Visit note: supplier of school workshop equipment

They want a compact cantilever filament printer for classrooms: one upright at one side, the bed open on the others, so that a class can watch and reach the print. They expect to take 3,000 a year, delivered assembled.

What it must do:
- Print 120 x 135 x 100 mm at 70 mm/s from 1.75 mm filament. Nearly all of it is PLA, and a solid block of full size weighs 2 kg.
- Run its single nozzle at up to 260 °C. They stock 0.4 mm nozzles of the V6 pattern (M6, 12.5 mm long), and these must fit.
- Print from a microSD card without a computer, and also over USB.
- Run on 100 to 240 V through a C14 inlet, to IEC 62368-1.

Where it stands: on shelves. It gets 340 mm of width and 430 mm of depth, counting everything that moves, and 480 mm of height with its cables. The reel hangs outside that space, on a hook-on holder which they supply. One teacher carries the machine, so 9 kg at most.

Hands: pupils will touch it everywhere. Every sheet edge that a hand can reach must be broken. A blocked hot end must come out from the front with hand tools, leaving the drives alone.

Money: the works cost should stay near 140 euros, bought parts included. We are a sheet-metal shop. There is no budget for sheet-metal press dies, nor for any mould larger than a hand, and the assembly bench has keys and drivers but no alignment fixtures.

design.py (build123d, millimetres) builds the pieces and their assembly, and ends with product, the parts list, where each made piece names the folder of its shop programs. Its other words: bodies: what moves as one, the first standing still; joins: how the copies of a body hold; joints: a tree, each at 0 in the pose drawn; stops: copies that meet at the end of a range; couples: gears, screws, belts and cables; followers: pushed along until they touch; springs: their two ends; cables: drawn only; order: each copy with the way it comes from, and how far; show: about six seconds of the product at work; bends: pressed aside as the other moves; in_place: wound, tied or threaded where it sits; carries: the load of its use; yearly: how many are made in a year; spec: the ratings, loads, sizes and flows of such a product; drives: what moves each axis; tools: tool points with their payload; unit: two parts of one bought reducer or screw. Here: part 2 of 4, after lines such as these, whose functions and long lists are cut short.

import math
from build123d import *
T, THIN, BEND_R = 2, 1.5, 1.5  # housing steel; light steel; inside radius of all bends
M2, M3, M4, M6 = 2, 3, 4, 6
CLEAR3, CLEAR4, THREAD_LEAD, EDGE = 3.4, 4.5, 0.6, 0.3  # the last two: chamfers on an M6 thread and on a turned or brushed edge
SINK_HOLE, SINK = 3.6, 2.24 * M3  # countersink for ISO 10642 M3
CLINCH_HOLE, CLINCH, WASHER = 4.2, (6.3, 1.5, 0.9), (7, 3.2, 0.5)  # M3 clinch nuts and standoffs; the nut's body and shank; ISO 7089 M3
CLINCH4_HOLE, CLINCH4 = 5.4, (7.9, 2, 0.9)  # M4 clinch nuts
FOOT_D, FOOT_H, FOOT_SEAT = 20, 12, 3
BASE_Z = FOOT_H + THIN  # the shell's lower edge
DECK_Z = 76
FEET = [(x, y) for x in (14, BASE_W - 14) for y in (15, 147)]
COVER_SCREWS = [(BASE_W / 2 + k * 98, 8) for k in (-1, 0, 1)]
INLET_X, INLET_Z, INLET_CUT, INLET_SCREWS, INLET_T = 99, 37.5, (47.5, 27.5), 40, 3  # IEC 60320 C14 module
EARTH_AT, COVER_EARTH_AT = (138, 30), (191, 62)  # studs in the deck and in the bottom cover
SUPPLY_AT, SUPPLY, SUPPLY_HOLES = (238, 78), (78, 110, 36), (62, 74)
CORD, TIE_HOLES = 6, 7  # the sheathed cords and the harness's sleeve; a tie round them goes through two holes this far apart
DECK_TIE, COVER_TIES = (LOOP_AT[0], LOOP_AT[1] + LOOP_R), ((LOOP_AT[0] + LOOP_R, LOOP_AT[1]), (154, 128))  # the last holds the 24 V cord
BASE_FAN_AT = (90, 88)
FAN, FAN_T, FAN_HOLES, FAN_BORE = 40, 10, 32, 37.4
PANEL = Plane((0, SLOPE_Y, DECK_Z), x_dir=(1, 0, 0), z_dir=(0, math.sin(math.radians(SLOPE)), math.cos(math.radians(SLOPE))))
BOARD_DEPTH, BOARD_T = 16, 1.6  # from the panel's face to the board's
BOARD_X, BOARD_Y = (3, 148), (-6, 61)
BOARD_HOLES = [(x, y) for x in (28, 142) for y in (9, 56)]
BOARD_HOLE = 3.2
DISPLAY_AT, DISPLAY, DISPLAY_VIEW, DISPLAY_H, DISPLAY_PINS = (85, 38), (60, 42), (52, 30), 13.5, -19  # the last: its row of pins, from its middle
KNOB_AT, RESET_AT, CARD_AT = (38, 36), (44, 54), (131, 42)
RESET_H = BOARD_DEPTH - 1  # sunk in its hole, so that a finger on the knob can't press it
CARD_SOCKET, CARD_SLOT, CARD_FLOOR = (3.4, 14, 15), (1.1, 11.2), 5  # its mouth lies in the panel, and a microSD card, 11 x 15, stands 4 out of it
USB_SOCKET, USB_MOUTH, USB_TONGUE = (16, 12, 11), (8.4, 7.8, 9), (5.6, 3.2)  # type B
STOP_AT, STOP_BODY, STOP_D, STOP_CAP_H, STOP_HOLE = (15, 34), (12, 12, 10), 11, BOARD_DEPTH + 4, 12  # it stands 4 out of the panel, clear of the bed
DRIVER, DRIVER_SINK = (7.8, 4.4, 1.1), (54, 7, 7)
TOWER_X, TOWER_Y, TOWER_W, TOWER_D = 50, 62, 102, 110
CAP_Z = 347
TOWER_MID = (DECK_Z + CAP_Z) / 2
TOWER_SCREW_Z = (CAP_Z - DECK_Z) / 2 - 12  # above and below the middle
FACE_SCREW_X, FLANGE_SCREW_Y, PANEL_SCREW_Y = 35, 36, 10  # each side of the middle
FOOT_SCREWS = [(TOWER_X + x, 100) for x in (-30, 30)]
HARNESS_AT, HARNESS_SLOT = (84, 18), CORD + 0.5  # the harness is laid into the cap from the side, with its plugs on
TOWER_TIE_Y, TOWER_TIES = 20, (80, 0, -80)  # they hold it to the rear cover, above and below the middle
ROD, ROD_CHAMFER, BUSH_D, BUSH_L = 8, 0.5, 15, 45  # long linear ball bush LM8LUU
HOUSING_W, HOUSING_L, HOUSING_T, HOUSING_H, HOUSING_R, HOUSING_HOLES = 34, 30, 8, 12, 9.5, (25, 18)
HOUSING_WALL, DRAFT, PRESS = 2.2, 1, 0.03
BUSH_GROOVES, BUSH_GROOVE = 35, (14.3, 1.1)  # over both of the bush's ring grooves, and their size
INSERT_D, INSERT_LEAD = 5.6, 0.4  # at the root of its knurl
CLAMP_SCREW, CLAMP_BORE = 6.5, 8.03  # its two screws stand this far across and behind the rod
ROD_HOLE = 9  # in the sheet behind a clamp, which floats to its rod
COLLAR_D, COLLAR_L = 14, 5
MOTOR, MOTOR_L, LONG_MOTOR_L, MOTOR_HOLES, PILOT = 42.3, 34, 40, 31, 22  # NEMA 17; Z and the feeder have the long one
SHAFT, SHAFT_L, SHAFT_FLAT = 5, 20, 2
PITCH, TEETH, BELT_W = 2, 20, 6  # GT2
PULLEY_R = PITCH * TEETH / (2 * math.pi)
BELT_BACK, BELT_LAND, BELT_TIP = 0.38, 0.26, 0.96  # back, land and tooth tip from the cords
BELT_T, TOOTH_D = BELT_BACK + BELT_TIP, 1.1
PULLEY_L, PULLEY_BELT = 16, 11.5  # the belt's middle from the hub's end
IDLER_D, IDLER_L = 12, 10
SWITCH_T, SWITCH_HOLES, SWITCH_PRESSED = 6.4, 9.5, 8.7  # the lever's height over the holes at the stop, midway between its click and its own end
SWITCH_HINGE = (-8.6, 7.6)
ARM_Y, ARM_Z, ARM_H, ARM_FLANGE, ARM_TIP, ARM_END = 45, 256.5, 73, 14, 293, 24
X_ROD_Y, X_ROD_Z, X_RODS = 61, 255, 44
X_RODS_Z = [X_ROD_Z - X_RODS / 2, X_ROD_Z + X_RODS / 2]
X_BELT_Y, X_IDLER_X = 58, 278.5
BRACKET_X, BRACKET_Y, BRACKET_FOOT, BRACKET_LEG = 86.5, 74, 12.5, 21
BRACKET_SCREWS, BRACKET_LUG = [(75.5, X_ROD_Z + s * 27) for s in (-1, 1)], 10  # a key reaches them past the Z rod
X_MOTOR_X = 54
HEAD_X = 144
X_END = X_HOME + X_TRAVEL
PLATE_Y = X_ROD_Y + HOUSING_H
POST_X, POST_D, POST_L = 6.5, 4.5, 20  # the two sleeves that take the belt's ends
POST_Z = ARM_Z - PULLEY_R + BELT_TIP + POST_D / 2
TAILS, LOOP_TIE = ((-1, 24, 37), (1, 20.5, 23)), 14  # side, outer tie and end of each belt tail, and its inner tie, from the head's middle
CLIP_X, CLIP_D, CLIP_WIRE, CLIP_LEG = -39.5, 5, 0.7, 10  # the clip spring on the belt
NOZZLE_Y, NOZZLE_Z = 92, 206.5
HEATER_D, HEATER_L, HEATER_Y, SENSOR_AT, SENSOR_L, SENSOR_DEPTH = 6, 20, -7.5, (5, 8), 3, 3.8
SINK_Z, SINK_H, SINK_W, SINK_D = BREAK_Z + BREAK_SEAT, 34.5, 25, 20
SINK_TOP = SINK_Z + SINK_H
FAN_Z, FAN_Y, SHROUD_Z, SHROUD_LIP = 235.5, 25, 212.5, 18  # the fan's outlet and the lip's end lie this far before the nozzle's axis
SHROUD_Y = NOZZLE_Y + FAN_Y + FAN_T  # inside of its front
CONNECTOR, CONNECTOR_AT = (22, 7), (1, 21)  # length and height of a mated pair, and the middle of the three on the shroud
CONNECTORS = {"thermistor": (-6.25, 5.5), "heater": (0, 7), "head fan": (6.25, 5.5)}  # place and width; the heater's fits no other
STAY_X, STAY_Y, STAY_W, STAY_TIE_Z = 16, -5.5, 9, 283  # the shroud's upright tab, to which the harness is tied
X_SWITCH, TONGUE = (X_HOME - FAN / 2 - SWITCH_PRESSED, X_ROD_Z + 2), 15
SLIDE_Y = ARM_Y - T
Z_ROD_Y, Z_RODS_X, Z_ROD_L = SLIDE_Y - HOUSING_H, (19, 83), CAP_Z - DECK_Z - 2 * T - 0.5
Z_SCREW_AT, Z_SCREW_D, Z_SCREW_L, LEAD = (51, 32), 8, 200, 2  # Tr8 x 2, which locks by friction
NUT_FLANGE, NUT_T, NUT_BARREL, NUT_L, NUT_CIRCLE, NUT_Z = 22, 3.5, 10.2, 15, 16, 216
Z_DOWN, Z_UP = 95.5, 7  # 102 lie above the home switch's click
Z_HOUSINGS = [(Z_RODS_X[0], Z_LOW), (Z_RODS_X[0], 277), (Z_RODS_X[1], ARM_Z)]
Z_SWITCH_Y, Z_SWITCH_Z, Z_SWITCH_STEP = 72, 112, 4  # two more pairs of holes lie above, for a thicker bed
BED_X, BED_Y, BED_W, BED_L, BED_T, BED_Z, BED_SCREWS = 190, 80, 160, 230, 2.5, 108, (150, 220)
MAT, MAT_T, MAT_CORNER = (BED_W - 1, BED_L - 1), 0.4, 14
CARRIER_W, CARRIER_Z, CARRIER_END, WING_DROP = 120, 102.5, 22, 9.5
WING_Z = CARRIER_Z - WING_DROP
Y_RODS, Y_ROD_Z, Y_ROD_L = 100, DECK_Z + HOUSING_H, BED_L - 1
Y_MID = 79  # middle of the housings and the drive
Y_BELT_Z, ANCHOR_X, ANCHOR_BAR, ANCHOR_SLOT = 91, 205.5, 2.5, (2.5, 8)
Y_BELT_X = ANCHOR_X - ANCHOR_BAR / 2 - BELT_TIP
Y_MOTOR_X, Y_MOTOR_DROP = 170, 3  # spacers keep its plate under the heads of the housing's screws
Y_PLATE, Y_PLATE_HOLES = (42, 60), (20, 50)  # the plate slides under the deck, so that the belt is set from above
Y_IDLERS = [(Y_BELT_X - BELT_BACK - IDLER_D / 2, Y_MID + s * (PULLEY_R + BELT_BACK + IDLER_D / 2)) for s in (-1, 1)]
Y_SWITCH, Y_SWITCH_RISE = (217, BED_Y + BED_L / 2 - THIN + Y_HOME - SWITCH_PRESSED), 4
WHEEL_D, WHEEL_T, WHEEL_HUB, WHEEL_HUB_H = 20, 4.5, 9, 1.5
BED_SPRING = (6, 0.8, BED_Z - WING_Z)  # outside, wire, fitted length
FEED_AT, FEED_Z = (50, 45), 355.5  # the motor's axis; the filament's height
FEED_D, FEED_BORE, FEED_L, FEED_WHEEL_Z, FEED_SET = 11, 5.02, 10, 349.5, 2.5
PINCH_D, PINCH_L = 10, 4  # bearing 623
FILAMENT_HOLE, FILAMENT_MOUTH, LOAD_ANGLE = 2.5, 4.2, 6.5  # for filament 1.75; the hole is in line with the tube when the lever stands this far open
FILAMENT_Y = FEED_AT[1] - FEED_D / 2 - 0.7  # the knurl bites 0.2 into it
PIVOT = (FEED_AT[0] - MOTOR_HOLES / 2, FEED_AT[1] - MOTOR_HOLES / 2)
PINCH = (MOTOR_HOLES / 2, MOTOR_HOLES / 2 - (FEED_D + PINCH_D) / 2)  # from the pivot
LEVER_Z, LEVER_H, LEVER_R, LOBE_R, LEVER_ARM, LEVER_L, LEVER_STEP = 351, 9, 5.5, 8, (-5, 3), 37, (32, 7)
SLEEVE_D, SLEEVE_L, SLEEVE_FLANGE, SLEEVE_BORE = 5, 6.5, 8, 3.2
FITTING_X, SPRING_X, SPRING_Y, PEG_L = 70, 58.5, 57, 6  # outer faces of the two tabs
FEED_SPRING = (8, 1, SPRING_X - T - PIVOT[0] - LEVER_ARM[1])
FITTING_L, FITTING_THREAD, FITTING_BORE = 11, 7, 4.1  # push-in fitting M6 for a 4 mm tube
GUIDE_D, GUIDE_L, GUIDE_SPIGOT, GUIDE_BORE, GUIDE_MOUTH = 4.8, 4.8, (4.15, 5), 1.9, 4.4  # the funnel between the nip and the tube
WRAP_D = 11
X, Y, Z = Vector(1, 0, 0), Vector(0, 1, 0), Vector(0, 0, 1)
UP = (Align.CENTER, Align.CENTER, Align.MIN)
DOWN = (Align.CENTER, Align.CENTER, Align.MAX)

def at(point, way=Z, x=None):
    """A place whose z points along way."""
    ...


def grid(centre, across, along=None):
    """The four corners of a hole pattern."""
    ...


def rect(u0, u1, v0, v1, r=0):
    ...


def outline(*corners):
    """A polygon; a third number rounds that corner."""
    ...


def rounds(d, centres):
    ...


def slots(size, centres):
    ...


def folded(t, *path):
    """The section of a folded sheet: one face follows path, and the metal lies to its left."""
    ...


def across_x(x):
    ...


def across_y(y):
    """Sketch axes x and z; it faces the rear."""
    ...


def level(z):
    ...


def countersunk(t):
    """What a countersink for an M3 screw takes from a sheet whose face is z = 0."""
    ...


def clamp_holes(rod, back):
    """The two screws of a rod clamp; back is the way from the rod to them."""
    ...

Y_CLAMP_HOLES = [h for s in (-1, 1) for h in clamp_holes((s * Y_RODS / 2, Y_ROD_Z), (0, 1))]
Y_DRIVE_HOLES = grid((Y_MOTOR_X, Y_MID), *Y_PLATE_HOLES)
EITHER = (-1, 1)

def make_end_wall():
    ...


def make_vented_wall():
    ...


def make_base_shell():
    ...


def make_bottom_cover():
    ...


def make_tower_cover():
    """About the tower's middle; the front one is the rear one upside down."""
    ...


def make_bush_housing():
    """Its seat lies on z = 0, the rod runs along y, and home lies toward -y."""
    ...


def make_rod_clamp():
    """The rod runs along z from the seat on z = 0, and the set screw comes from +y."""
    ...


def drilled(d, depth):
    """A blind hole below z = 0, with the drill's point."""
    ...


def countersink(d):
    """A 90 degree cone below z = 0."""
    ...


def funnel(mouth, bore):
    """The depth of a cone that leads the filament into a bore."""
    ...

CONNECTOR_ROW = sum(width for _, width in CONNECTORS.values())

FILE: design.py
# ======== bed; x and y from its middle
def carrier_body():
    """The carrier with square edges."""
    w, end, edge = CARRIER_W / 2, BED_L / 2, BED_W / 2
    low, neck, relief = CARRIER_Z - CARRIER_END, CARRIER_W / 2 - 2.5, THIN + BEND_R + 1
    with BuildPart() as carrier:
        extrude(Plane.XZ * folded(THIN, (edge, WING_Z), (w + WING_DROP, WING_Z), (w, CARRIER_Z), (-w, CARRIER_Z), (-w - WING_DROP, WING_Z), (-edge, WING_Z)), end, both=True)
        fillet(carrier.edges().filter_by(Axis.Z).filter_by(lambda e: abs(e.center().X) > edge - 0.1), 3)
        for s in EITHER:
            extrude(across_y(s * end) * outline((-w, CARRIER_Z + 4), (-w - 4, CARRIER_Z), (-w + 1, CARRIER_Z - 5), (w - 1, CARRIER_Z - 5), (w + 4, CARRIER_Z), (w, CARRIER_Z + 4)),
                    relief, dir=Y * -s, mode=Mode.SUBTRACT)  # bend reliefs
        extrude(Plane.YZ * folded(THIN, (end, low + 5), (end, CARRIER_Z), (-end, CARRIER_Z), (-end, low + 5)), neck, both=True)
        for s in EITHER:
            extrude(across_y(s * end) * outline((-w, low, 3), (w, low, 3), (w, CARRIER_Z - relief), (-w, CARRIER_Z - relief)), THIN, dir=Y * -s)
        with BuildSketch(Plane.XZ):
            add([rounds(CLEAR3, Y_CLAMP_HOLES), rounds(ROD_HOLE, [(s * Y_RODS / 2, Y_ROD_Z) for s in EITHER])])
            with Locations(*[(ANCHOR_X - BED_X + s * (ANCHOR_BAR + ANCHOR_SLOT[0]) / 2, Y_BELT_Z) for s in EITHER]):
                RectangleRounded(*ANCHOR_SLOT, 0.5)
        extrude(amount=end, both=True, mode=Mode.SUBTRACT)
        with BuildSketch(level(WING_Z - THIN)):
            add(rounds(CLEAR3, grid((0, 0), *BED_SCREWS)))
            add([rect(-40, 40, s * 10, s * 90, 10) for s in EITHER])
        extrude(amount=WING_DROP + THIN, mode=Mode.SUBTRACT)
    return carrier.part


def cut_edges(sheet, t):
    """Where the two faces of a sheet meet its cuts."""
    normals = {}
    for face in sheet.faces():
        for edge in face.edges():
            normals.setdefault(edge, []).append(face.normal_at(edge @ 0.5))
    return [edge for edge, ways in normals.items() if ways[0].dot(ways[-1]) < 0.5 and abs(edge.length - t) > 0.01]


def make_bed_carrier():
    """The hand meets it at the thumbwheels, so all its cut edges are broken, but for the screw holes."""
    with BuildPart() as carrier:
        add(carrier_body())
        chamfer([edge for edge in cut_edges(carrier.part, THIN) if not (edge.is_closed and edge.radius < CLEAR3)], EDGE)
    return carrier.part


def make_y_motor_plate():
    """The motor's flange lies against z = 0."""
    with BuildPart() as plate:
        with BuildSketch() as blank:
            Rectangle(*Y_PLATE)
            chamfer(blank.vertices(), 6)
            add([rounds(PILOT + 0.3, [(0, 0)]), rounds(CLINCH_HOLE, grid((0, 0), *Y_PLATE_HOLES))], mode=Mode.SUBTRACT)
        extrude(amount=T)
        with Locations(*[(*p, T) for p in grid((0, 0), MOTOR_HOLES)]):
            add(countersunk(T), mode=Mode.SUBTRACT)
    return plate.part


def make_bed_plate():
    with BuildPart() as plate:
        extrude(rect(-BED_W / 2, BED_W / 2, -BED_L / 2, BED_L / 2, 5), BED_T)
        with Locations(*[(*p, BED_T) for p in grid((0, 0), *BED_SCREWS)]):
            add(countersunk(BED_T), mode=Mode.SUBTRACT)
    return plate.part


def make_print_mat():
    with BuildPart() as mat:
        with BuildSketch() as sheet:
            Rectangle(*MAT)
            chamfer(sheet.vertices(), MAT_CORNER)
        extrude(amount=MAT_T)
    return mat.part


def make_thumbwheel():
    """Knurled on its rim; the hub's face lies on z = 0."""
    r, low, c = WHEEL_D / 2, -WHEEL_HUB_H - WHEEL_T, EDGE
    with BuildPart() as wheel:
        revolve(Plane.XZ * outline((M3 / 2, 0), (WHEEL_HUB / 2, 0), (WHEEL_HUB / 2, -WHEEL_HUB_H), (r - c, -WHEEL_HUB_H), (r, -WHEEL_HUB_H - c), (r, low), (M3 / 2, low)), Axis.Z)
    return wheel.part


def tube(outside, bore, length):
    with BuildPart() as p:
        Cylinder(outside / 2, length, align=UP)
        Cylinder(bore / 2, length, align=UP, mode=Mode.SUBTRACT)
    return p.part


def coil(outside, wire, length):
    return tube(outside, outside - 2 * wire, length)


def make_bed_spring():
    return coil(*BED_SPRING)


# ======== feeder
def make_feeder_plate():
    """Lies on the cap, with upright tabs for the tube's fitting and the spring."""
    (x, y), top = FEED_AT, FEED_Z - CAP_Z
    fitting, spring = (FILAMENT_Y - 6, FILAMENT_Y + 6), (SPRING_Y - 5, SPRING_Y + 5)
    with BuildPart() as plate:
        extrude(outline((x - 21, y - 21, 3), (x + 10, y - 21, 3), (x + 10, fitting[0]), (x + 12, fitting[0]), (x + 12, fitting[1]), (x + 10, fitting[1]), (x + 6, y + 5), (x + 3, y + 5),
                        (x + 3, y + 21, 1), (x - 21, y + 21, 3)), T)
        extrude(across_y(fitting[0]) * folded(T, (x + 11, 0), (FITTING_X, 0), (FITTING_X, top + 6.5)), fitting[1] - fitting[0], dir=Y)
        extrude(across_y(spring[0]) * folded(T, (x + 2, 0), (SPRING_X, 0), (SPRING_X, top + 5)), spring[1] - spring[0], dir=Y)
        extrude(rounds(7, [FEED_AT]) + rounds(CLEAR3, grid(FEED_AT, MOTOR_HOLES)[:2]), T, mode=Mode.SUBTRACT)
        extrude(across_x(FITTING_X) * rounds(M6 + 0.2, [(FILAMENT_Y, top)]), -T, mode=Mode.SUBTRACT)
        extrude(across_x(SPRING_X) * rounds(CLINCH_HOLE, [(SPRING_Y, top)]), -T, mode=Mode.SUBTRACT)
    return plate.part


LEVER_MID, LEVER_WALL, LEVER_PLAY, PEG_D = FEED_Z - LEVER_Z, 2.2, 0.2, 4
PIVOT_HEAD = 7.4  # counterbore for the pivot screw's flange
LEVER_BLEND, LEVER_THROAT = 4, (6, 7.2)  # between body and lobe; the corner to which the bearing's slot runs back
LEVER_GUIDE = Rot(0, 0, LOAD_ANGLE) * at((-4.2, FILAMENT_Y - PIVOT[1], LEVER_MID), X)  # the mouth of the filament's hole


def lever_pockets():
    """The lever is cored out from below, and less deep under the filament's hole."""
    left, right, hole = LEVER_ARM[0] + LEVER_WALL, LEVER_ARM[1] - LEVER_WALL, FILAMENT_Y - PIVOT[1]
    with BuildPart() as pockets:
        extrude(rect(left, right, hole + 2.7, LEVER_STEP[0] - LEVER_WALL, 1), LEVER_H - LEVER_WALL, taper=DRAFT)
        extrude(rect(left, right, 4.5, hole + 6, 1), LEVER_MID - LEVER_WALL, taper=DRAFT)
        extrude(rect(5, 7.8, LEVER_WALL - LEVER_R, LEVER_R - LEVER_WALL, 1), LEVER_H - LEVER_WALL, taper=DRAFT)
    return pockets.part


def lever_slot():
    """The pinch bearing's slot. It opens toward +x and the wheel, and runs back through the lobe, so that the filament passes at every angle."""
    r, lean, (back, floor) = PINCH_D / 2 + 0.6, math.tan(math.radians(DRAFT)), LEVER_THROAT
    x0, x1, half = PINCH[0] - r, PINCH[0] + 20, PINCH_L / 2 + LEVER_PLAY
    with BuildPart() as slot:
        extrude(level(LEVER_MID) * outline((x0, PINCH[1] - r, r - 0.1), (x1, PINCH[1] - r - (x1 - x0) * lean), (x1, PINCH[1] + 10), (back, PINCH[1] + 10), (back, floor + 0.1), (x0, floor)), 4, both=True)
        extrude(Plane.XZ * outline((back, LEVER_MID - half + 0.1), (x1, LEVER_MID - half - 0.2), (x1, LEVER_MID + half + 0.2), (back, LEVER_MID + half - 0.1)), 20, both=True, mode=Mode.INTERSECT)
    return slot.part


def lever_body():
    """The lever as it is moulded."""
    gap = FEED_D / 2 + 0.7
    with BuildPart() as lever:
        with BuildSketch() as head:
            add([rect(-LEVER_R, 15, -LEVER_R, LEVER_R, LEVER_R - 0.1), rounds(2 * LOBE_R, [PINCH])])
            fillet(head.vertices().sort_by_distance((PINCH[0], PINCH[1] - LOBE_R, 0))[0], LEVER_BLEND)
        extrude(amount=LEVER_H, taper=DRAFT)
        extrude(rect(*LEVER_ARM, 0, LEVER_STEP[0], 1), LEVER_H, taper=DRAFT)
        extrude(rect(LEVER_ARM[0] + 0.5, LEVER_ARM[0] + 4, LEVER_STEP[0] - 2, LEVER_L, 1.5), LEVER_STEP[1], taper=DRAFT)  # thumb tab
        with Locations((MOTOR_HOLES / 2, MOTOR_HOLES / 2)):  # room for the wheel
            Cone(gap, gap + LEVER_H * math.tan(math.radians(DRAFT)), LEVER_H, align=UP, mode=Mode.SUBTRACT)
        add([lever_pockets(), lever_slot()], mode=Mode.SUBTRACT)
        extrude(level(LEVER_H) * rect(LEVER_ARM[0] + LEVER_WALL, LEVER_ARM[1] - LEVER_WALL, 5.2, 10.5, 1), LEVER_MID + LEVER_WALL - LEVER_H, taper=DRAFT, mode=Mode.SUBTRACT)  # cored out over the filament's hole
        with Locations(at((LEVER_ARM[1] - 0.5, SPRING_Y - PIVOT[1], LEVER_MID), X)):  # the spring's peg
            Cone(PEG_D / 2, PEG_D / 2 - 0.2, PEG_L + 0.5, align=UP)
        Cylinder(SLEEVE_D / 2 + 0.1, LEVER_H, align=UP, mode=Mode.SUBTRACT)
        with Locations((0, 0, SLEEVE_L - LEVER_PLAY)):
            Cone(PIVOT_HEAD / 2, PIVOT_HEAD / 2 + 0.1, LEVER_H - SLEEVE_L + LEVER_PLAY, align=UP, mode=Mode.SUBTRACT)
    return lever.part


def make_feeder_lever():
    """It stands on z = 0 about its pivot."""
    with BuildPart() as lever:
        add(lever_body())
        extrude(rounds(M3 - PRESS, [PINCH]), LEVER_H, mode=Mode.SUBTRACT)
        add(Pos(*PINCH, LEVER_H) * countersink(M3 + 2 * EDGE), mode=Mode.SUBTRACT)
        with Locations(LEVER_GUIDE * Rot(180, 0, 0)):
            add([drilled(FILAMENT_HOLE, LEVER_ARM[1] - LEVER_ARM[0] + 1), countersink(FILAMENT_MOUTH)], mode=Mode.SUBTRACT)
    return lever.part


def make_feed_guide():
    """Its shoulder lies on z = 0 against the fitting's end, and the feed tube butts on its spigot."""
    r, bore, spigot, length = GUIDE_D / 2, GUIDE_BORE / 2, GUIDE_SPIGOT[0] / 2, GUIDE_SPIGOT[1]
    with BuildPart() as guide:
        revolve(Plane.XZ * outline((bore, length), (bore, funnel(GUIDE_MOUTH, GUIDE_BORE) - GUIDE_L), (GUIDE_MOUTH / 2, -GUIDE_L), (r, -GUIDE_L), (r, 0), (spigot, 0), (spigot, length - EDGE),
                                   (spigot - EDGE, length)), Axis.Z)
    return guide.part


SLEEVE_FOOT = LEVER_Z - CAP_Z - T


def make_pivot_sleeve():
    top = SLEEVE_FOOT + SLEEVE_L
    with BuildPart() as sleeve:
        revolve(Plane.XZ * outline((SLEEVE_BORE / 2, 0), (SLEEVE_FLANGE / 2, 0), (SLEEVE_FLANGE / 2, SLEEVE_FOOT), (SLEEVE_D / 2, SLEEVE_FOOT), (SLEEVE_D / 2, top - EDGE), (SLEEVE_D / 2 - EDGE, top),
                                   (SLEEVE_BORE / 2, top)), Axis.Z)
    return sleeve.part


def make_feed_wheel():
    """Knurled where the filament runs; the set screw bears on the shaft's flat."""
    with BuildPart() as wheel:
        add(tube(FEED_D, FEED_BORE, FEED_L))
        chamfer(wheel.edges().filter_by(GeomType.CIRCLE).group_by(Axis.Z)[0], EDGE)
        with Locations(at((0, 0, FEED_SET), X)):
            Cylinder(M3 / 2, FEED_D, align=UP, mode=Mode.SUBTRACT)
    return wheel.part


def make_feeder_spring():
    return coil(*FEED_SPRING)


def make_main_board():
    """The bare board; its parts face the panel, its sockets the inside."""
    with BuildPart() as board:
        with BuildSketch():
            add(rect(*BOARD_X, *BOARD_Y))
            add([rounds(BOARD_HOLE, BOARD_HOLES), slots((2.8, 1.5), [(KNOB_AT[0], KNOB_AT[1] + s * 5.6) for s in EITHER])], mode=Mode.SUBTRACT)  # the slots take the encoder's lugs
        extrude(amount=BOARD_T)
    return board.part


# ======== bought: fasteners
CAP, BUTTON, FLANGED, FLAT, PAN, GRUB, TAPPING, ST3 = "ISO4762", "ISO7380", "ISO7380-2", "ISO10642", "ISO7045", "ISO4026", "TAPPING", 2.9
HEADS = {(CAP, M3): (5.5, 3, 2.5), (CAP, M4): (7, 4, 3), (BUTTON, M3): (5.7, 1.65, 2), (BUTTON, M4): (7.6, 2.2, 2.5), (FLANGED, M3): (6.9, 1.65, 2),
         (FLAT, M3): (SINK, 1.86, 2), (PAN, M2): (4, 1.6, 2), (GRUB, M3): (M3, 0, 1.5), (TAPPING, ST3): (5.5, 2.4, 2.5)}  # across, high, key
SCREWS = {"Foot screw": (CAP, M3, 8), "Cover screw": (CAP, M3, 6), "Supply screw": (BUTTON, M3, 4), "Fan screw": (BUTTON, M3, 16), "Inlet screw": (CAP, M3, 10),
          "Board screw": (CAP, M3, 6), "Tower screw": (FLAT, M3, 6), "Tray screw": (CAP, M3, 6), "Z motor screw": (CAP, M3, 8), "X motor screw": (CAP, M3, 6),
          "Y motor screw": (FLAT, M3, 6), "Y drive screw": (BUTTON, M3, 10), "Feeder screw": (BUTTON, M3, 6), "Feeder plate screw": (BUTTON, M3, 8), "Pivot screw": (FLANGED, M3, 16), "Spring screw": (CAP, M3, 12),
          "Deck clamp screw": (CAP, M3, 10), "Cap clamp screw": (BUTTON, M3, 8), "Clamp screw": (CAP, M3, 8), "Rod set screw": (GRUB, M3, 4), "Set screw": (GRUB, M3, 3),
          "Housing screw": (BUTTON, M4, 10), "Arm screw": (BUTTON, M4, 12), "Bracket screw": (BUTTON, M3, 8), "Nut screw": (CAP, M3, 10), "Heater screw": (GRUB, M3, 3),
          "X idler bolt": (CAP, M4, 25), "Y idler bolt": (BUTTON, M4, 25), "Switch screw": (PAN, M2, 8), "Y switch screw": (PAN, M2, 12), "Post screw": (CAP, M3, 25),
          "Sink screw": (BUTTON, M3, 22), "Duct screw": (TAPPING, ST3, 19), "Shroud screw": (CAP, M3, 6), "Bed screw": (FLAT, M3, 25),
          "Pulley screw": (GRUB, M3, 5)}  # set screws, and screws without a lock nut on what moves, take medium thread locker


def hexagon(flats):
    with BuildSketch() as s:
        RegularPolygon(flats / 2, 6, major_radius=False)
    return s.sketch


def screw(name):
    """The face that bears on the work lies on z = 0, and the shank points down."""
    kind, d, length = SCREWS[name]
    across, high, key = HEADS[kind, d]
    r, c, rim = d / 2, 0.12 * d, across / 2
    head = {CAP: [(r, 0), (rim, 0), (rim, high - c), (rim - c, high)], BUTTON: [(r, 0), (rim, 0), (rim, 0.15 * high), (0.75 * rim, 0.8 * high, rim / 2), (0.45 * rim, high)],
            FLANGED: [(r, 0), (rim, 0), (rim, 0.4 * high), (0.75 * rim, 0.4 * high), (0.4 * rim, high)], PAN: [(r, 0), (rim, 0), (rim, high, 0.8)],
            TAPPING: [(r, 0), (rim, 0), (rim, high, 1.2)], FLAT: [(r, -high), (rim, 0)], GRUB: [(r, 0)]}[kind]
    top, tip = head[-1][1], [(0.1 * d, -length), (r, 0.8 * d - length)] if kind == TAPPING else [(r - c, -length), (r, c - length)]
    with BuildPart() as p:
        revolve(Plane.XZ * outline((0, -length), *tip, *head, (0, top)), Axis.Z)
        recess = rect(-key / 2, key / 2, -0.25, 0.25) + rect(-0.25, 0.25, -key / 2, key / 2) if kind in (PAN, TAPPING) else hexagon(key)
        extrude(level(top) * recess, -0.55 * key, mode=Mode.SUBTRACT)
    return p.part


def nut(d, flats, high, collar=0):
    with BuildPart() as p:
        extrude(hexagon(flats), high)
        Cylinder(0.47 * flats, high + collar, align=UP)
        Cylinder(d / 2, high + collar, align=UP, mode=Mode.SUBTRACT)
    return p.part


def clinch_nut(m, hole, sizes):
    """Its body stands on z = 0, and its shank lies in the sheet."""
    d, high, shank = sizes
    with BuildPart() as clinch:
        add(tube(d, m, high))
        with Locations((0, 0, -shank)):
            add(tube(hole, m, shank))
    return clinch.part


def pin(d, length):
    with BuildPart() as p:
        Cylinder(d / 2, length, align=UP)
        chamfer(p.edges().group_by(Axis.Z)[-1], 0.1 * d)
    return p.part


def make_collar():
    with BuildPart() as collar:
        add(tube(COLLAR_D, CLAMP_BORE, COLLAR_L))
        with Locations(at((0, 0, COLLAR_L / 2), X)):
            Cylinder(M3 / 2, COLLAR_D, align=UP, mode=Mode.SUBTRACT)
    return collar.part


def make_foot():
    with BuildPart() as foot:
        revolve(Plane.XZ * outline((CLEAR3 / 2, 0), (FOOT_D / 2, 0), (FOOT_D / 2 - 2, -FOOT_H, 1), (4.5, -FOOT_H), (4.5, -FOOT_SEAT), (CLEAR3 / 2, -FOOT_SEAT)), Axis.Z)
    return foot.part


def grommet(sizes):
    bore, hole, rim = (d / 2 for d in sizes)
    with BuildPart() as ring:
        revolve(Plane.XZ * outline((bore, T, 1), (rim, T, 1), (rim, 0), (hole, 0), (hole, -T), (rim, -T), (rim, -2 * T, 1), (bore, -2 * T, 1)), Axis.Z)
    return ring.part


TIE_W, TIE_T, TIE_HEAD = 2.5, 1, (4.5, 3.5)


def tie(bundle, top, tail):
    """A cable tie round the bundle's section; its head stands on the side at +y."""
    with BuildPart() as p:
        extrude(offset(bundle, TIE_T, mode=Mode.PRIVATE), TIE_W / 2, both=True)
        extrude(rect(-TIE_HEAD[0] / 2, TIE_HEAD[0] / 2, top, top + TIE_HEAD[1], 0.5), TIE_HEAD[0] / 2, both=True)
        extrude(rect(-TIE_T / 2, TIE_T / 2, top, top + TIE_HEAD[1] + tail), TIE_W / 2, both=True)
        extrude(bundle, TIE_W, both=True, mode=Mode.SUBTRACT)
    return p.part


def make_belt_tie():
    return tie(rect(-BELT_T, BELT_T, -BELT_W / 2, BELT_W / 2), BELT_W / 2, 0.5)


def make_wrap_tie():
    return tie(rounds(WRAP_D, [(0, 0)]), WRAP_D / 2, 2)


def make_anchor_tie():
    """Round a cord and the sheet at +x of it."""
    r = CORD / 2
    return tie(outline((-r, -r, r - 0.1), (r + T, -r), (r + T, r), (-r, r, r - 0.1)), r, 0.5)


def make_connector_tie():
    return tie(rect(-CONNECTOR_ROW / 2, CONNECTOR_ROW / 2, -THIN, CONNECTOR[1]), CONNECTOR[1], 0.5)


# ======== bought: motors, belts and guides
MOTOR_CAPS, MOTOR_CORNER, MOTOR_THREAD, MOTOR_SOCKET = (8, 9), 4.5, 4.5, (16, 6, 6)


def motor_section(corner):
    with BuildSketch() as s:
        Rectangle(MOTOR, MOTOR)
        chamfer(s.vertices(), corner)
    return s.sketch


def motor_caps(length):
    """NEMA 17: the flange's face lies on z = 0, and the socket for the lead faces -y."""
    with BuildPart() as caps:
        extrude(motor_section(MOTOR_CORNER - 1), -MOTOR_CAPS[0])
        extrude(level(-length) * motor_section(MOTOR_CORNER - 1), MOTOR_CAPS[1])
        Cylinder(PILOT / 2, T, align=UP)
        with Locations((0, -(MOTOR + MOTOR_SOCKET[1]) / 2, MOTOR_CAPS[1] / 2 - length)):
            Box(*MOTOR_SOCKET)
        extrude(rounds(M3, grid((0, 0), MOTOR_HOLES)), -MOTOR_THREAD, mode=Mode.SUBTRACT)
        with Locations((0, 0, T)):
            Cylinder(SHAFT / 2 + 0.03, T + MOTOR_CAPS[0], align=DOWN, mode=Mode.SUBTRACT)
    return caps.part


def motor_stator(length):
    with BuildPart() as stator:
        extrude(level(-MOTOR_CAPS[0]) * motor_section(MOTOR_CORNER + 1), sum(MOTOR_CAPS) - length)
    return stator.part


def make_motor_shaft():
    """Its flat faces +x."""
    with BuildPart() as shaft:
        with Locations((0, 0, -MOTOR_CAPS[0])):
            add(pin(SHAFT, SHAFT_L + MOTOR_CAPS[0]))
        extrude(level(SHAFT_L) * rect(SHAFT_FLAT, SHAFT, -SHAFT, SHAFT), -15, mode=Mode.SUBTRACT)
    return shaft.part


def make_lead_screw():
    with BuildPart() as lead:
        with Locations((0, 0, -MOTOR_CAPS[0])):
            Cylinder(SHAFT / 2, MOTOR_CAPS[0] + 3, align=UP)
        with Locations((0, 0, 3)):
            add(pin(Z_SCREW_D, Z_SCREW_L - 3))
    return lead.part


def make_lead_nut():
    """The flange's seat lies on z = 0."""
    with BuildPart() as lead:
        with Locations((0, 0, -NUT_T)):
            add([tube(NUT_FLANGE, Z_SCREW_D, NUT_T), tube(NUT_BARREL, Z_SCREW_D, NUT_L)])
        extrude(rounds(CLEAR3, grid((0, 0), NUT_CIRCLE / math.sqrt(2))), -NUT_T, mode=Mode.SUBTRACT)
    return lead.part


PULLEY_D, PULLEY_FACE, PULLEY_SET, IDLER_RACE = 16, 7, 3.5, 7  # flanges and hub; between the flanges; the set screw from the hub's end; the idler's inner race
TOOTH_R = PULLEY_R - BELT_TIP + TOOTH_D / 2  # to the middle of a tooth on the pulley


def toothed():
    with BuildSketch() as s:
        Circle(PULLEY_R - BELT_LAND)
        with PolarLocations(TOOTH_R, TEETH):
            Circle(TOOTH_D / 2 + 0.04, mode=Mode.SUBTRACT)
    return s.sketch


def make_pulley():
    """The hub's end lies on z = 0, and the set screws come from +x and +y."""
    with BuildPart() as pulley:
        Cylinder(PULLEY_D / 2, PULLEY_L, align=UP)
        extrude(level(PULLEY_BELT) * (rounds(PULLEY_D + 1, [(0, 0)]) - toothed()), PULLEY_FACE / 2, both=True, mode=Mode.SUBTRACT)
        Cylinder(SHAFT / 2 + 0.01, PULLEY_L, align=UP, mode=Mode.SUBTRACT)
        with Locations(at((0, 0, PULLEY_SET), X), at((0, 0, PULLEY_SET), Y)):
            Cylinder(M3 / 2, PULLEY_D, align=UP, mode=Mode.SUBTRACT)
    return pulley.part


def idler(tread):
    """About the belt's middle."""
    with BuildPart() as wheel:
        Cylinder(IDLER_D / 2 + 1.5, IDLER_L - 1)
        extrude(rounds(PULLEY_D, [(0, 0)]) - tread, PULLEY_FACE / 2, both=True, mode=Mode.SUBTRACT)
        Cylinder(IDLER_RACE / 2 + 0.02, IDLER_L, mode=Mode.SUBTRACT)
    return wheel.part


def belt_teeth(cords, start, stop, phase):
    """The teeth to the left of the cords' line, between two lengths along it."""
    lengths = [phase + PITCH * k for k in range(math.ceil((start - phase) / PITCH), math.floor((stop - phase) / PITCH) + 1)]
    places = [(cords.position_at(s / cords.length % 1), cords.tangent_at(s / cords.length % 1)) for s in lengths]
    return rounds(TOOTH_D, [p + Z.cross(way) * (PULLEY_R - TOOTH_R) for p, way in places])


X_SPAN = X_IDLER_X - X_MOTOR_X


def x_belt_line(inward):
    r = PULLEY_R - inward
    with BuildLine() as line:
        Line((0, -r), (X_SPAN, -r))
        CenterArc((X_SPAN, 0), r, -90, 180)
        Line((X_SPAN, r), (0, r))
        CenterArc((0, 0), r, 90, 180)
    return line.wire()


def make_x_belt():
    """About the pulley's axis."""
    # The belt is open between the head's two posts; it is drawn as a closed loop with its turned-back ends as pieces of their own
    cords, head = x_belt_line(0), HEAD_X - X_MOTOR_X
    with BuildPart() as belt:
        with BuildSketch():
            add(Face(x_belt_line(-BELT_BACK), [x_belt_line(BELT_LAND)]))
            add(belt_teeth(cords, head + 1, head - 1 + cords.length, cords.length))
        extrude(amount=BELT_W / 2, both=True)
    return belt.part


def belt_tail(end):
    """The X belt's end, turned back round its post."""
    r, knot = POST_D / 2, LOOP_TIE - POST_X - TIE_W / 2
    with BuildPart() as tail:
        with BuildSketch(Plane.XZ):
            Circle(r + BELT_T)
            add(outline((1.9, r + 0.8), (knot, BELT_T - r), (end - POST_X, BELT_T - r), (end - POST_X, -r), (0, -r)))
            Circle(r, mode=Mode.SUBTRACT)
            add(outline((1.2, r - 0.4), (knot - 1.2, -r), (knot, -2 * r), (-2 * r, -2 * r), (-2 * r, -r), (-1, -r), (0, 0)), mode=Mode.SUBTRACT)
        extrude(amount=BELT_W / 2, both=True)
    return tail.part


def make_belt_clip():
    """About its coil, which lies on the belt's teeth; its two legs hook under the belt."""
    # It keeps the belt taut by a slight zigzag; the belt is drawn straight
    r, side, under = (CLIP_D - CLIP_WIRE) / 2, (BELT_W + CLIP_WIRE) / 2, -(CLIP_D + CLIP_WIRE) / 2 - BELT_T - 0.1
    with BuildPart() as clip:
        add(at((0, -side - CLIP_WIRE, 0), Y) * coil(CLIP_D, CLIP_WIRE, 2 * (side + CLIP_WIRE)))
        for s in EITHER:
            with BuildLine(mode=Mode.PRIVATE) as leg:
                FilletPolyline((s * r, s * side, 0), (s * CLIP_LEG, s * side, under), (s * CLIP_LEG, -s * side, under), radius=0.5)
            sweep(Plane(leg.wire() @ 0, z_dir=leg.wire() % 0) * rounds(CLIP_WIRE - 0.02, [(0, 0)]), leg.wire())
    return clip.part


Y_LOOP, Y_TIE = 13, 10  # the belt's turned-back end and its tie, from the carrier's end face


def y_belt_line(inward):
    x, r, turn, run = Y_BELT_X + inward, PULLEY_R - inward, IDLER_D / 2 + BELT_BACK + inward, BED_L / 2 - Y_LOOP
    rear, front = Y_IDLERS
    with BuildLine() as line:
        Line((x, BED_Y + run), (x, front[1]))
        CenterArc(front, turn, 0, -90)
        Line((front[0], Y_MID + r), (Y_MOTOR_X, Y_MID + r))
        CenterArc((Y_MOTOR_X, Y_MID), r, 90, 180)
        Line((Y_MOTOR_X, Y_MID - r), (rear[0], Y_MID - r))
        CenterArc(rear, turn, 90, -90)
        Line((x, rear[1]), (x, BED_Y - run))
    return line.wire()


def make_y_belt():
    """x and y as in the product. Each end goes round the bar in the carrier's end plate."""
    cords, back, land = y_belt_line(0), y_belt_line(-BELT_BACK), y_belt_line(BELT_LAND)
    x, bar, t = Y_BELT_X + BELT_TIP, ANCHOR_BAR, BELT_T
    with BuildPart() as belt:
        with BuildSketch():
            with BuildLine():
                add([back, land])
                Line(back @ 0, land @ 0)
                Line(back @ 1, land @ 1)
            make_face()
            add(belt_teeth(cords, 1, cords.length - 1, cords.param_at_point((Y_MOTOR_X - PULLEY_R, Y_MID, 0)) * cords.length))
            for s in EITHER:
                loop = lambda *corners: outline(*[(x + c[0], BED_Y + s * (BED_L / 2 - c[1]), *c[2:]) for c in corners])
                add(loop((-t, Y_LOOP), (-t, -t, t), (bar + t, -t, t), (bar + t, 3, 2), (t, 7, 2), (t, Y_LOOP)) - loop((0, 0), (bar, 0), (bar, 2.5), (0, 6.5)))
        extrude(amount=BELT_W / 2, both=True)
    return belt.part


def make_bush():
    """About its middle; the rod runs along z."""
    with BuildPart() as bush:
        with Locations((0, 0, -BUSH_L / 2)):
            add(tube(BUSH_D, ROD + 0.04, BUSH_L))
        with Locations(*[(0, 0, s * (BUSH_GROOVES - BUSH_GROOVE[1]) / 2 - BUSH_GROOVE[1] / 2) for s in EITHER]):
            add(tube(BUSH_D + 1, *BUSH_GROOVE), mode=Mode.SUBTRACT)
    return bush.part


# ======== bought: hot end and tube fittings
SENSOR_HEX = 4


def make_fitting_collar():
    """Its collet lies captive in the fitting; the fitting's seat lies on z = 0."""
    bore, face = FITTING_BORE / 2, FITTING_L - 2
    with BuildPart() as collar:
        revolve(Plane.XZ * outline((bore, face - 4), (3.5, face - 4), (3.5, face - 3), (3, face - 3), (3, face), (4, face), (4, FITTING_L), (bore, FITTING_L)), Axis.Z)
    return collar.part


def make_fitting():
    """The hexagon's seat lies on z = 0."""
    with BuildPart() as fitting:
        extrude(hexagon(10), 4)
        Cylinder(4.7, FITTING_L - 2, align=UP)
        Cylinder(M6 / 2, FITTING_THREAD, align=DOWN)
        Cylinder(FITTING_BORE / 2, 2 * FITTING_L, mode=Mode.SUBTRACT)
        add(make_fitting_collar(), mode=Mode.SUBTRACT)
    return fitting.part


def make_thermistor():
    with BuildPart() as sensor:
        extrude(hexagon(SENSOR_HEX), SENSOR_HEX)
        Cylinder(M3 / 2, SENSOR_L, align=DOWN)
    return sensor.part


# ======== bought: electrics
SWITCH_CASE, SWITCH_LEVER, SWITCH_LIFT, SWITCH_PINS, SWITCH_PIN_L = (19.8, -2.9, 7.3), 16, 12.5, (-8, 0.8, 8), 6.4


def make_switch_case():
    """It lies on z = 0 about its two holes, with the lever toward +y."""
    w, foot, top = SWITCH_CASE
    with BuildPart() as case:
        extrude(rect(-w / 2, w / 2, foot, top) + rect(-w / 2, SWITCH_HINGE[0] + 1, top, top + 1.1) - rounds(2.35, [(s * SWITCH_HOLES / 2, 0) for s in EITHER]), SWITCH_T)
        extrude(level(SWITCH_T / 2) * (rounds(1.04, [SWITCH_HINGE])), 2.6, both=True, mode=Mode.SUBTRACT)
        extrude(level(SWITCH_T / 2) * rect(-w / 2, SWITCH_HINGE[0] + 1, top, top + 1.1), 1.85, both=True, mode=Mode.SUBTRACT)
    return case.part


def make_switch_pins():
    with BuildPart() as pins:
        with Locations(*[(x, SWITCH_CASE[1] - SWITCH_PIN_L / 2, SWITCH_T / 2) for x in SWITCH_PINS]):
            Box(0.5, SWITCH_PIN_L, 3.2)
    return pins.part


def make_switch_lever():
    with BuildPart() as lever:
        with Locations(Location((*SWITCH_HINGE, SWITCH_T / 2), (0, 0, SWITCH_LIFT))):
            Cylinder(0.5, 5.1)
            Box(SWITCH_LEVER, 0.3, 3.6, align=(Align.MIN, Align.CENTER, Align.CENTER))
    return lever.part


FAN_HUB, FAN_BLADES, FAN_STRUT = 21, 7, 2

def make_fan_frame():
    """Air leaves through z = 0."""
    with BuildPart() as frame:
        extrude(rect(-FAN / 2, FAN / 2, -FAN / 2, FAN / 2, 3.4) - rounds(FAN_BORE, [(0, 0)]) - rounds(CLEAR3, grid((0, 0), FAN_HOLES)), FAN_T)
        Cylinder(FAN_HUB / 2, FAN_STRUT, align=UP)
        with PolarLocations((FAN_HUB + FAN_BORE) / 4, 4):
            Box((FAN_BORE - FAN_HUB) / 2 + 1, 2, FAN_STRUT, align=UP)
        Cylinder(1.5, FAN_T - 2, align=UP)
    return frame.part


def make_fan_rotor():
    low, high = FAN_STRUT + 0.4, FAN_T - 0.5
    with BuildPart() as rotor:
        for k in range(FAN_BLADES):
            with Locations(Rot(0, 0, 360 * k / FAN_BLADES) * Location((FAN_HUB / 2 + 2.5, 0, (low + high) / 2), (38, 0, 0))):
                Box(9, 9, 0.8)
        with Locations((0, 0, low)):
            Cylinder(FAN_HUB / 2, high - low, align=UP)
        Cylinder(1.52, FAN_T - 2, align=UP, mode=Mode.SUBTRACT)
    return rotor.part


SUPPLY_STEP, SUPPLY_PITCH, SUPPLY_THREAD = (17, 14), 9.5, 2  # the terminals' shelf and pitch; a screw may enter no deeper than the thread
TERMINALS = {name: ((k - 2) * SUPPLY_PITCH, SUPPLY_STEP[0] / 2 - SUPPLY[1] / 2, SUPPLY_STEP[1] + 2) for k, name in enumerate(("L", "N", "earth", "0 V", "24 V"))}


BARRIER, TERMINAL_D = (1.2, 13, 8), 6.4


def make_terminal_cover():
    """It is clipped on the barriers, and lies on z = 0 about the middle terminal."""
    with BuildPart() as cover:
        Box(len(TERMINALS) * SUPPLY_PITCH + BARRIER[0], SUPPLY_STEP[0], 1, align=UP)
    return cover.part


def make_supply():
    """It stands on z = 0 about its middle, with its five terminals between barriers at -y."""
    w, d, h = SUPPLY
    with BuildPart() as supply:
        Box(w, d, h, align=UP)
        extrude(level(h) * rect(-w / 2, w / 2, -d / 2, SUPPLY_STEP[0] - d / 2), SUPPLY_STEP[1] - h, mode=Mode.SUBTRACT)
        with Locations(*TERMINALS.values()):
            Cylinder(TERMINAL_D / 2, 2, align=DOWN)
        with Locations((0, TERMINALS["earth"][1], SUPPLY_STEP[1])), GridLocations(SUPPLY_PITCH, 0, len(TERMINALS) + 1, 1):
            Box(*BARRIER, align=UP)
        with Locations((0, SUPPLY_STEP[0] / 2, h)), GridLocations(9, 9, 8, 8):
            Cylinder(2.5, 1, align=DOWN, mode=Mode.SUBTRACT)
        extrude(rounds(M3, grid((0, 0), *SUPPLY_HOLES)), SUPPLY_THREAD + 1, mode=Mode.SUBTRACT)
    return supply.part


INLET_FLANGE, INLET_FACE, INLET_BODY = (28, 14.5, 25.5), (52, 28, 4), (47, 27, 22)  # half width, half height and apex of the flange; the raised face; behind the wall
ROCKER_X, ROCKER, ROCKER_TILT, FUSE_X, SOCKET_X, SOCKET_DEPTH = -14, (10, 15), 9, (-4.5, 3.5), (6.3, 22.3), 17
INLET_PINS = {"L": (12, 7), "N": (12, -7), "earth": (16, 0)}  # IEC 60320 C14
INLET_TABS = {"L": (ROCKER_X, 5), "N": (ROCKER_X, -5), "earth": INLET_PINS["earth"]}  # after the fuse and the switch
TAB_L, TAB, RECEPTACLE = 7, (4.8, 0.8), (7.5, 4.5, 15)


def make_inlet():
    """The flange's back lies on z = 0."""
    (w, h, apex), face, (x0, x1) = INLET_FLANGE, INLET_FACE[2], SOCKET_X
    with BuildPart() as inlet:
        extrude(outline((w, -h, 5), (w, h, 5), (0, apex, 8), (-w, h, 5), (-w, -h, 5), (0, -apex, 8)), INLET_T)
        extrude(rect(-INLET_FACE[0] / 2, INLET_FACE[0] / 2, -INLET_FACE[1] / 2, INLET_FACE[1] / 2, 2.5), face)
        extrude(rect(-INLET_BODY[0] / 2, INLET_BODY[0] / 2, -INLET_BODY[1] / 2, INLET_BODY[1] / 2, 2), -INLET_BODY[2])
        extrude(rect(ROCKER_X - 7.5, ROCKER_X + 7.5, -10.5, 10.5, 1), face + 1.5)
        extrude(rounds(CLEAR3, [(0, s * INLET_SCREWS / 2) for s in EITHER]), INLET_T, mode=Mode.SUBTRACT)
        extrude(level(face) * outline((x0, -12, 1.5), (x1 - 5, -12, 1), (x1, -7, 1), (x1, 7, 1), (x1 - 5, 12, 1), (x0, 12, 1.5)), -SOCKET_DEPTH, mode=Mode.SUBTRACT)
        extrude(level(face + 1.5) * rect(ROCKER_X - ROCKER[0] / 2 - 0.3, ROCKER_X + ROCKER[0] / 2 + 0.3, -ROCKER[1] / 2 - 0.7, ROCKER[1] / 2 + 0.7), -7, mode=Mode.SUBTRACT)
        extrude(Plane.YZ.offset(ROCKER_X) * rounds(2.06, [(0, face - 1)]), ROCKER[0] / 2 + 1.6, both=True, mode=Mode.SUBTRACT)
        with BuildSketch(level(face)):  # the fuse drawer's seam, its mark and its notch
            add(rect(FUSE_X[0] - 0.4, FUSE_X[1] + 0.4, -12.4, 12.4, 0.6) - rect(*FUSE_X, -12, 12, 0.3))
            add([rect(-2.5, 1.5, -6, 6) - rect(-2, 1, -5.5, 5.5), rect(FUSE_X[1] - 1, x0, -2.5, 2.5)])
        extrude(amount=-0.8, mode=Mode.SUBTRACT)
    return inlet.part


def make_inlet_pins():
    with BuildPart() as pins:
        for name, (x, y) in INLET_PINS.items():
            extrude(level(INLET_FACE[2] - SOCKET_DEPTH) * rect(x - 2, x + 2, y - 1, y + 1, 0.3), 15 if name == "earth" else 12)
        for x, y in INLET_TABS.values():
            extrude(level(-INLET_BODY[2]) * rect(x - TAB[0] / 2, x + TAB[0] / 2, y - TAB[1] / 2, y + TAB[1] / 2), -TAB_L)
    return pins.part


def make_receptacle():
    """It covers a tab of the inlet, and the wire leaves along -z."""
    with BuildPart() as sleeve:
        Box(*RECEPTACLE, align=DOWN)
        Box(TAB[0], TAB[1] - PRESS, TAB_L, align=DOWN, mode=Mode.SUBTRACT)
        extrude(level(-TAB_L) * rounds(3, [(0, 0)]), TAB_L - RECEPTACLE[2], mode=Mode.SUBTRACT)
    return sleeve.part


def make_rocker():
    """About its pivot, which runs along x."""
    w, h = ROCKER[0] / 2, ROCKER[1] / 2
    with BuildPart() as rocker:
        extrude(Plane.YZ * outline((-h + 0.6, -2.5), (h - 0.6, -2.5), (h, 4.2, 0.5), (0, 3.2, 20), (-h, 4.2, 0.5)), w, both=True)
        extrude(Plane.YZ * rounds(2, [(0, 0)]), w + 1.5, both=True)
    return rocker.part


RING_T, RING_L = 0.75, 17


def make_ring_terminal():
    """The wire leaves along +x."""
    with BuildPart() as ring:
        extrude(rounds(8, [(0, 0)]) + rect(0, 9, -1.6, 1.6) - rounds(4.3, [(0, 0)]), RING_T)
        extrude(across_x(7) * rounds(4.3, [(0, 2.2)]), RING_L - 7)
    return ring.part


def make_display():
    """Glass and frame on a pin header and two feet; it stands on the board."""
    w, h = DISPLAY[0] / 2, DISPLAY[1] / 2
    with BuildPart() as display:
        extrude(level(DISPLAY_H) * rect(-w, w, -h, h, 1), -5)
        extrude(rect(-11.4, 11.4, DISPLAY_PINS - 1.3, DISPLAY_PINS + 1.3) + rounds(4, [(s * (w - 3), h - 3) for s in EITHER]), DISPLAY_H)
    return display.part


ENCODER, ENCODER_BUSH, ENCODER_SHAFT, KNOB = (12, 13.2, 6.5), 7, (6, 25, 12), (20, 16, 14)  # EC11


def make_encoder():
    with BuildPart() as encoder:
        Box(*ENCODER, align=UP)
        with Locations((0, 0, ENCODER[2])):
            add(tube(ENCODER_BUSH, ENCODER_SHAFT[0] + 0.04, ENCODER_BUSH))
    return encoder.part


def make_encoder_shaft():
    d, length, flat = ENCODER_SHAFT
    with BuildPart() as shaft:
        Cylinder(d / 2, length, align=UP)
        extrude(level(length) * rect(-d, d, d / 4, d), -flat, mode=Mode.SUBTRACT)
    return shaft.part


def make_knob():
    """The shaft's end lies on z = 0."""
    d, high, deep = KNOB
    with BuildPart() as knob:
        with BuildSketch(level(-deep)):
            Circle(d / 2)
            with PolarLocations(d / 2 + 0.5, 20):
                Circle(1, mode=Mode.SUBTRACT)
        extrude(amount=high)
        with Locations((0, 0, -ENCODER_SHAFT[1])):
            add(make_encoder_shaft(), mode=Mode.SUBTRACT)
    return knob.part


def make_driver():
    with BuildPart() as chip:
        Box(*DRIVER, align=UP)
    return chip.part


def make_driver_sink():
    length, width, high = DRIVER_SINK
    with BuildPart() as sink:
        Box(*DRIVER_SINK, align=UP)
        with Locations((0, 0, high)), GridLocations(3, 0, length // 3 - 1, 1):
            Box(2, width, high - 1.5, align=DOWN, mode=Mode.SUBTRACT)
    return sink.part


def make_reset_switch():
    with BuildPart() as switch:
        Box(6, 6, 3.5, align=UP)
        Cylinder(1.75, RESET_H, align=UP)
    return switch.part


def make_card_socket():
    with BuildPart() as socket:
        Box(*CARD_SOCKET, align=UP)
        with Locations((0, 0, CARD_FLOOR)):
            Box(*CARD_SLOT, CARD_SOCKET[2], align=UP, mode=Mode.SUBTRACT)
    return socket.part


def make_usb_socket():
    """It stands on the board, and its mouth lies on x = 0."""
    (w, h, deep), (tongue_w, tongue_h), mid = USB_MOUTH, USB_TONGUE, USB_SOCKET[2] / 2
    with BuildPart() as socket:
        Box(*USB_SOCKET, align=(Align.MIN, Align.CENTER, Align.MIN))
        extrude(Plane.YZ * (rect(-w / 2, w / 2, mid - h / 2, mid + h / 2) - rect(-tongue_w / 2, tongue_w / 2, mid - tongue_h / 2, mid + tongue_h / 2)), deep, mode=Mode.SUBTRACT)
    return socket.part


def make_stop_button():
    with BuildPart() as button:
        Box(*STOP_BODY, align=UP)
        Cylinder(STOP_D / 2, STOP_CAP_H, align=UP)
    return button.part


def connector(width):
    """A mated pair: the socket lies on z = 0 at +x, and the plug with its latch comes from -x."""
    half, high = CONNECTOR[0] / 2, CONNECTOR[1]
    with BuildPart() as pair:
        extrude(rect(0, half, -width / 2, width / 2), high)
        extrude(Plane.XZ * outline((0, 0.7), (0, high), (-8, high), (-8, high - 0.8), (-2, high - 0.8), (-2, high - 1.6), (-half, high - 1.6), (-half, 0.7)), width / 2 - 0.7, both=True)
    return pair.part


# ======== places
def seat(point, way, tip):
    """A place whose z points along way and whose y along tip."""
    return at(point, way, Vector(tip).cross(Vector(way)))


def on(place, points, z=0, way=Z):
    """Places at points of a level in another place."""
    return [place * at((*p, z), way) for p in points]


BOARD = PANEL.location * Pos(0, 0, -BOARD_DEPTH)  # the board's front
INLET = Plane.XZ.location * Pos(INLET_X, INLET_Z)
SUPPLY_PLACE = Pos(*SUPPLY_AT, BASE_Z)
EARTH = at((*EARTH_AT, DECK_Z - T), -Z, -X)
COVER_EARTH = at((*COVER_EARTH_AT, BASE_Z), Z, -Y)
RINGS = [EARTH * Rot(0, 0, -20), EARTH * Location((0, 0, RING_T), (0, 0, 180)), COVER_EARTH]
COVERS = [Location((TOWER_X, TOWER_Y, TOWER_MID), (turn, 0, 0)) for turn in (0, 180)]
SIDE = Pos(TOWER_X - TOWER_W / 2, TOWER_Y, TOWER_MID)
ARM = Pos(0, ARM_Y, 0)
HEAD = Pos(HEAD_X, NOZZLE_Y, 0)
BED = Pos(BED_X, BED_Y, 0)
LEVER = Pos(*PIVOT, LEVER_Z)
Y_MOTOR_Z = DECK_Z - 2 * T - Y_MOTOR_DROP
MOTORS = [seat((X_MOTOR_X, BRACKET_Y, ARM_Z), -Y, Z), seat((Y_MOTOR_X, Y_MID, Y_MOTOR_Z), Z, -Y), seat((*FEED_AT, CAP_Z - T), Z, -Y)]  # X, Y, feeder
Z_MOTOR = seat((*Z_SCREW_AT, DECK_Z - T), Z, -Y)
PULLEYS = [MOTORS[0] * Pos(0, 0, BRACKET_Y - X_BELT_Y - PULLEY_BELT), MOTORS[1] * Pos(0, 0, Y_BELT_Z - Y_MOTOR_Z - PULLEY_BELT)]
FEED_WHEEL = MOTORS[2] * Pos(0, 0, FEED_WHEEL_Z - CAP_Z + T)
IDLERS = [seat((X_IDLER_X, X_BELT_Y, ARM_Z), Y, -Z), *[Pos(*p, Y_BELT_Z) for p in Y_IDLERS]]
HOUSINGS = ([seat((x, SLIDE_Y, z), -Y, Z) for x, z in Z_HOUSINGS] + [seat((HEAD_X, PLATE_Y, z), -Y, X) for z in X_RODS_Z]
            + [seat((BED_X + s * Y_RODS / 2, Y_MID, DECK_Z), Z, -Y) for s in EITHER])
CLAMPS = ([seat((x, Z_ROD_Y, z), way, -Y) for z, way in ((DECK_Z + T, Z), (CAP_Z - T, -Z)) for x in Z_RODS_X]
          + [seat((x, X_ROD_Y, z), way, Y) for x, way in ((BRACKET_X, X), (ARM_TIP - T, -X)) for z in X_RODS_Z]
          + [seat((BED_X + s * Y_RODS / 2, BED_Y + end * (BED_L / 2 - THIN), Y_ROD_Z), Y * -end, -Z) for end in EITHER for s in EITHER])
COLLARS = [at((Z_RODS_X[0], Z_ROD_Y, Z_HOUSINGS[1][1] + BUSH_L / 2 + Z_UP), Z, -Y), at((X_END + BUSH_L / 2, X_ROD_Y, X_RODS_Z[1]), X, Y)]
SWITCHES = [seat((X_SWITCH[0], BRACKET_Y, X_SWITCH[1]), Y, X), Pos(*Y_SWITCH, DECK_Z + Y_SWITCH_RISE), seat((TOWER_X - TOWER_W / 2 + T, Z_SWITCH_Y, Z_SWITCH_Z), X, Z)]
FANS = [seat((HEAD_X, SHROUD_Y - FAN_T, FAN_Z), Y, Z), seat((*BASE_FAN_AT, BASE_Z + FAN_T), -Z, Y)]  # both draw through their grilles
DUCT = seat((HEAD_X, SHROUD_Y - FAN_T, FAN_Z), -Y, Z)
PLUGS = {name: HEAD * Pos(CONNECTOR_AT[0], CONNECTOR_AT[1] + y, SINK_TOP + THIN) for name, (y, _) in CONNECTORS.items()}
FITTINGS = [at((FITTING_X, FILAMENT_Y, FEED_Z), X, Y), HEAD * Pos(0, 0, SINK_TOP)]
POSTS = [at((HEAD_X + s * POST_X, PLATE_Y, POST_Z), -Y) for s in EITHER]
BELT_TIES = ([seat((HEAD_X + s * x, X_BELT_Y, POST_Z - POST_D / 2), X, -Y) for s, outer, _ in TAILS for x in (LOOP_TIE, outer)]
             + [seat((Y_BELT_X + BELT_TIP, BED_Y + s * (BED_L / 2 - Y_TIE), Y_BELT_Z), Y, Z) for s in EITHER])
WRAP = [(*HARNESS_AT, CAP_Z + T), (89, 21, 358.5), (100, 24, 368), (112, 27, 378), (127, 31, 387), (151, 38, 399), (175, 46, 405), (199, 55, 402), (213, 66, 384),
        (210, 74, 363), (198.5, 79, 342), (185, 83, 325), (172.5, 86, 311.5), (166.5, 87.5, 301.5), (163, 88, 294)]  # the wrapped harness, from the cap to the head
TIED = CORD / 2 + T  # from a tied cord's middle to the far face of its sheet
ANCHORS = [("Fan shroud", HEAD * at((STAY_X - THIN + TIED, STAY_Y, STAY_TIE_Z), Z, -X)),  # the ties that hold a cord, each with its sheet
           *[("Tower cover", at((TOWER_X + TOWER_W / 2 - TIED, TOWER_TIE_Y, TOWER_MID + z), -Z, X)) for z in TOWER_TIES],
           ("Base shell", at((*DECK_TIE, DECK_Z - TIED), X, Z)), *[("Bottom cover", at((*p, FOOT_H + TIED), way, -Z)) for p, way in zip(COVER_TIES, (Y, X))]]
WRAP_TIES = [seat(WRAP[k], Vector(WRAP[k + 1]) - Vector(WRAP[k - 1]), X * side) for k, side in ((2, 1), (12, -1), (13, -1))]
CLAMP_PAIR, HOUSING_FOUR, MOTOR_FOUR = clamp_holes((0, 0), (0, -1)), grid((0, 0), *HOUSING_HOLES), grid((0, 0), MOTOR_HOLES)
SWITCH_PAIR, BED_FOUR = [(s * SWITCH_HOLES / 2, 0) for s in EITHER], grid((0, 0), *BED_SCREWS)
TOWER_SCREWS = ([cover * at((x, -TOWER_D / 2, z), -Y) for cover in COVERS for x, z in grid((0, 0), 2 * FACE_SCREW_X, 2 * TOWER_SCREW_Z)]
                + [cover * at((-TOWER_W / 2, -FLANGE_SCREW_Y, s * TOWER_SCREW_Z), -X) for cover in COVERS for s in EITHER]
                + [SIDE * at((0, y, z), -X) for y, z in grid((0, 0), 2 * PANEL_SCREW_Y, 2 * TOWER_SCREW_Z)])
SPRING_SEAT = at((SPRING_X, SPRING_Y, FEED_Z), X)
CLINCHED = [(sheet, place) for sheet, places in {  # the clinch nuts, each with the sheet that holds it
    "Base shell": [at((*p, DECK_Z - T), -Z) for p in FOOT_SCREWS] + [Pos(*p, BASE_Z + T) for p in FEET[::2] + COVER_SCREWS],
    "Vented wall": [Pos(*FEET[1], BASE_Z + T)], "End wall": [Pos(*FEET[3], BASE_Z + T)],
    "Tower foot": [p * at((0, 0, -2 * T), -Z) for p in TOWER_SCREWS if p.position.Z < TOWER_MID],
    "Tower cap": [p * at((0, 0, -2 * T), -Z) for p in TOWER_SCREWS if p.position.Z > TOWER_MID],
    "Motor bracket": [at((x, ARM_Y + 2 * T, z), Y) for x, z in BRACKET_SCREWS], "Feeder plate": [SPRING_SEAT],
    "Y motor plate": [at((*p, Y_MOTOR_Z), -Z) for p in Y_DRIVE_HOLES]}.items() for place in places]
SET_CLAMPS = CLAMPS[:2] + CLAMPS[4:]  # the two under the cap only steady their rods, and have no set screw
X_SPACER, Y_SPACER, SINK_SPACER = X_BELT_Y - IDLER_L / 2 - ARM_Y - T, Y_BELT_Z - IDLER_L / 2 - DECK_Z, NOZZLE_Y - SINK_D / 2 - PLATE_Y - T

if __name__ == "__main__":
    cover, housing, clamp, bush, insert = make_tower_cover(), make_bush_housing(), make_rod_clamp(), make_bush(), tube(INSERT_D, M4, HOUSING_T)
    s = {name: screw(name) for name in SCREWS}
    assembly = Compound(children=[
        Location() * make_base_shell(),  # Base shell-1
        Location() * make_vented_wall(),  # Vented wall-1
        Location() * make_end_wall(),  # End wall-1
        *[p * clinch_nut(M3, CLINCH_HOLE, CLINCH) for _, p in CLINCHED],  # Clinch nut
        *[at((*p, DECK_Z - T), -Z) * clinch_nut(M4, CLINCH4_HOLE, CLINCH4) for p in Y_IDLERS],  # Idler clinch nut
        Pos(0, 0, FOOT_H) * make_bottom_cover(),  # Bottom cover-1
        *[Pos(*p, FOOT_H) * make_foot() for p in FEET],  # Foot
        *[at((*p, FOOT_H - FOOT_SEAT), -Z) * s["Foot screw"] for p in FEET],  # Foot screw
        *[at((*p, FOOT_H), -Z) * s["Cover screw"] for p in COVER_SCREWS],  # Cover screw
        SUPPLY_PLACE * make_supply(),  # Power supply-1
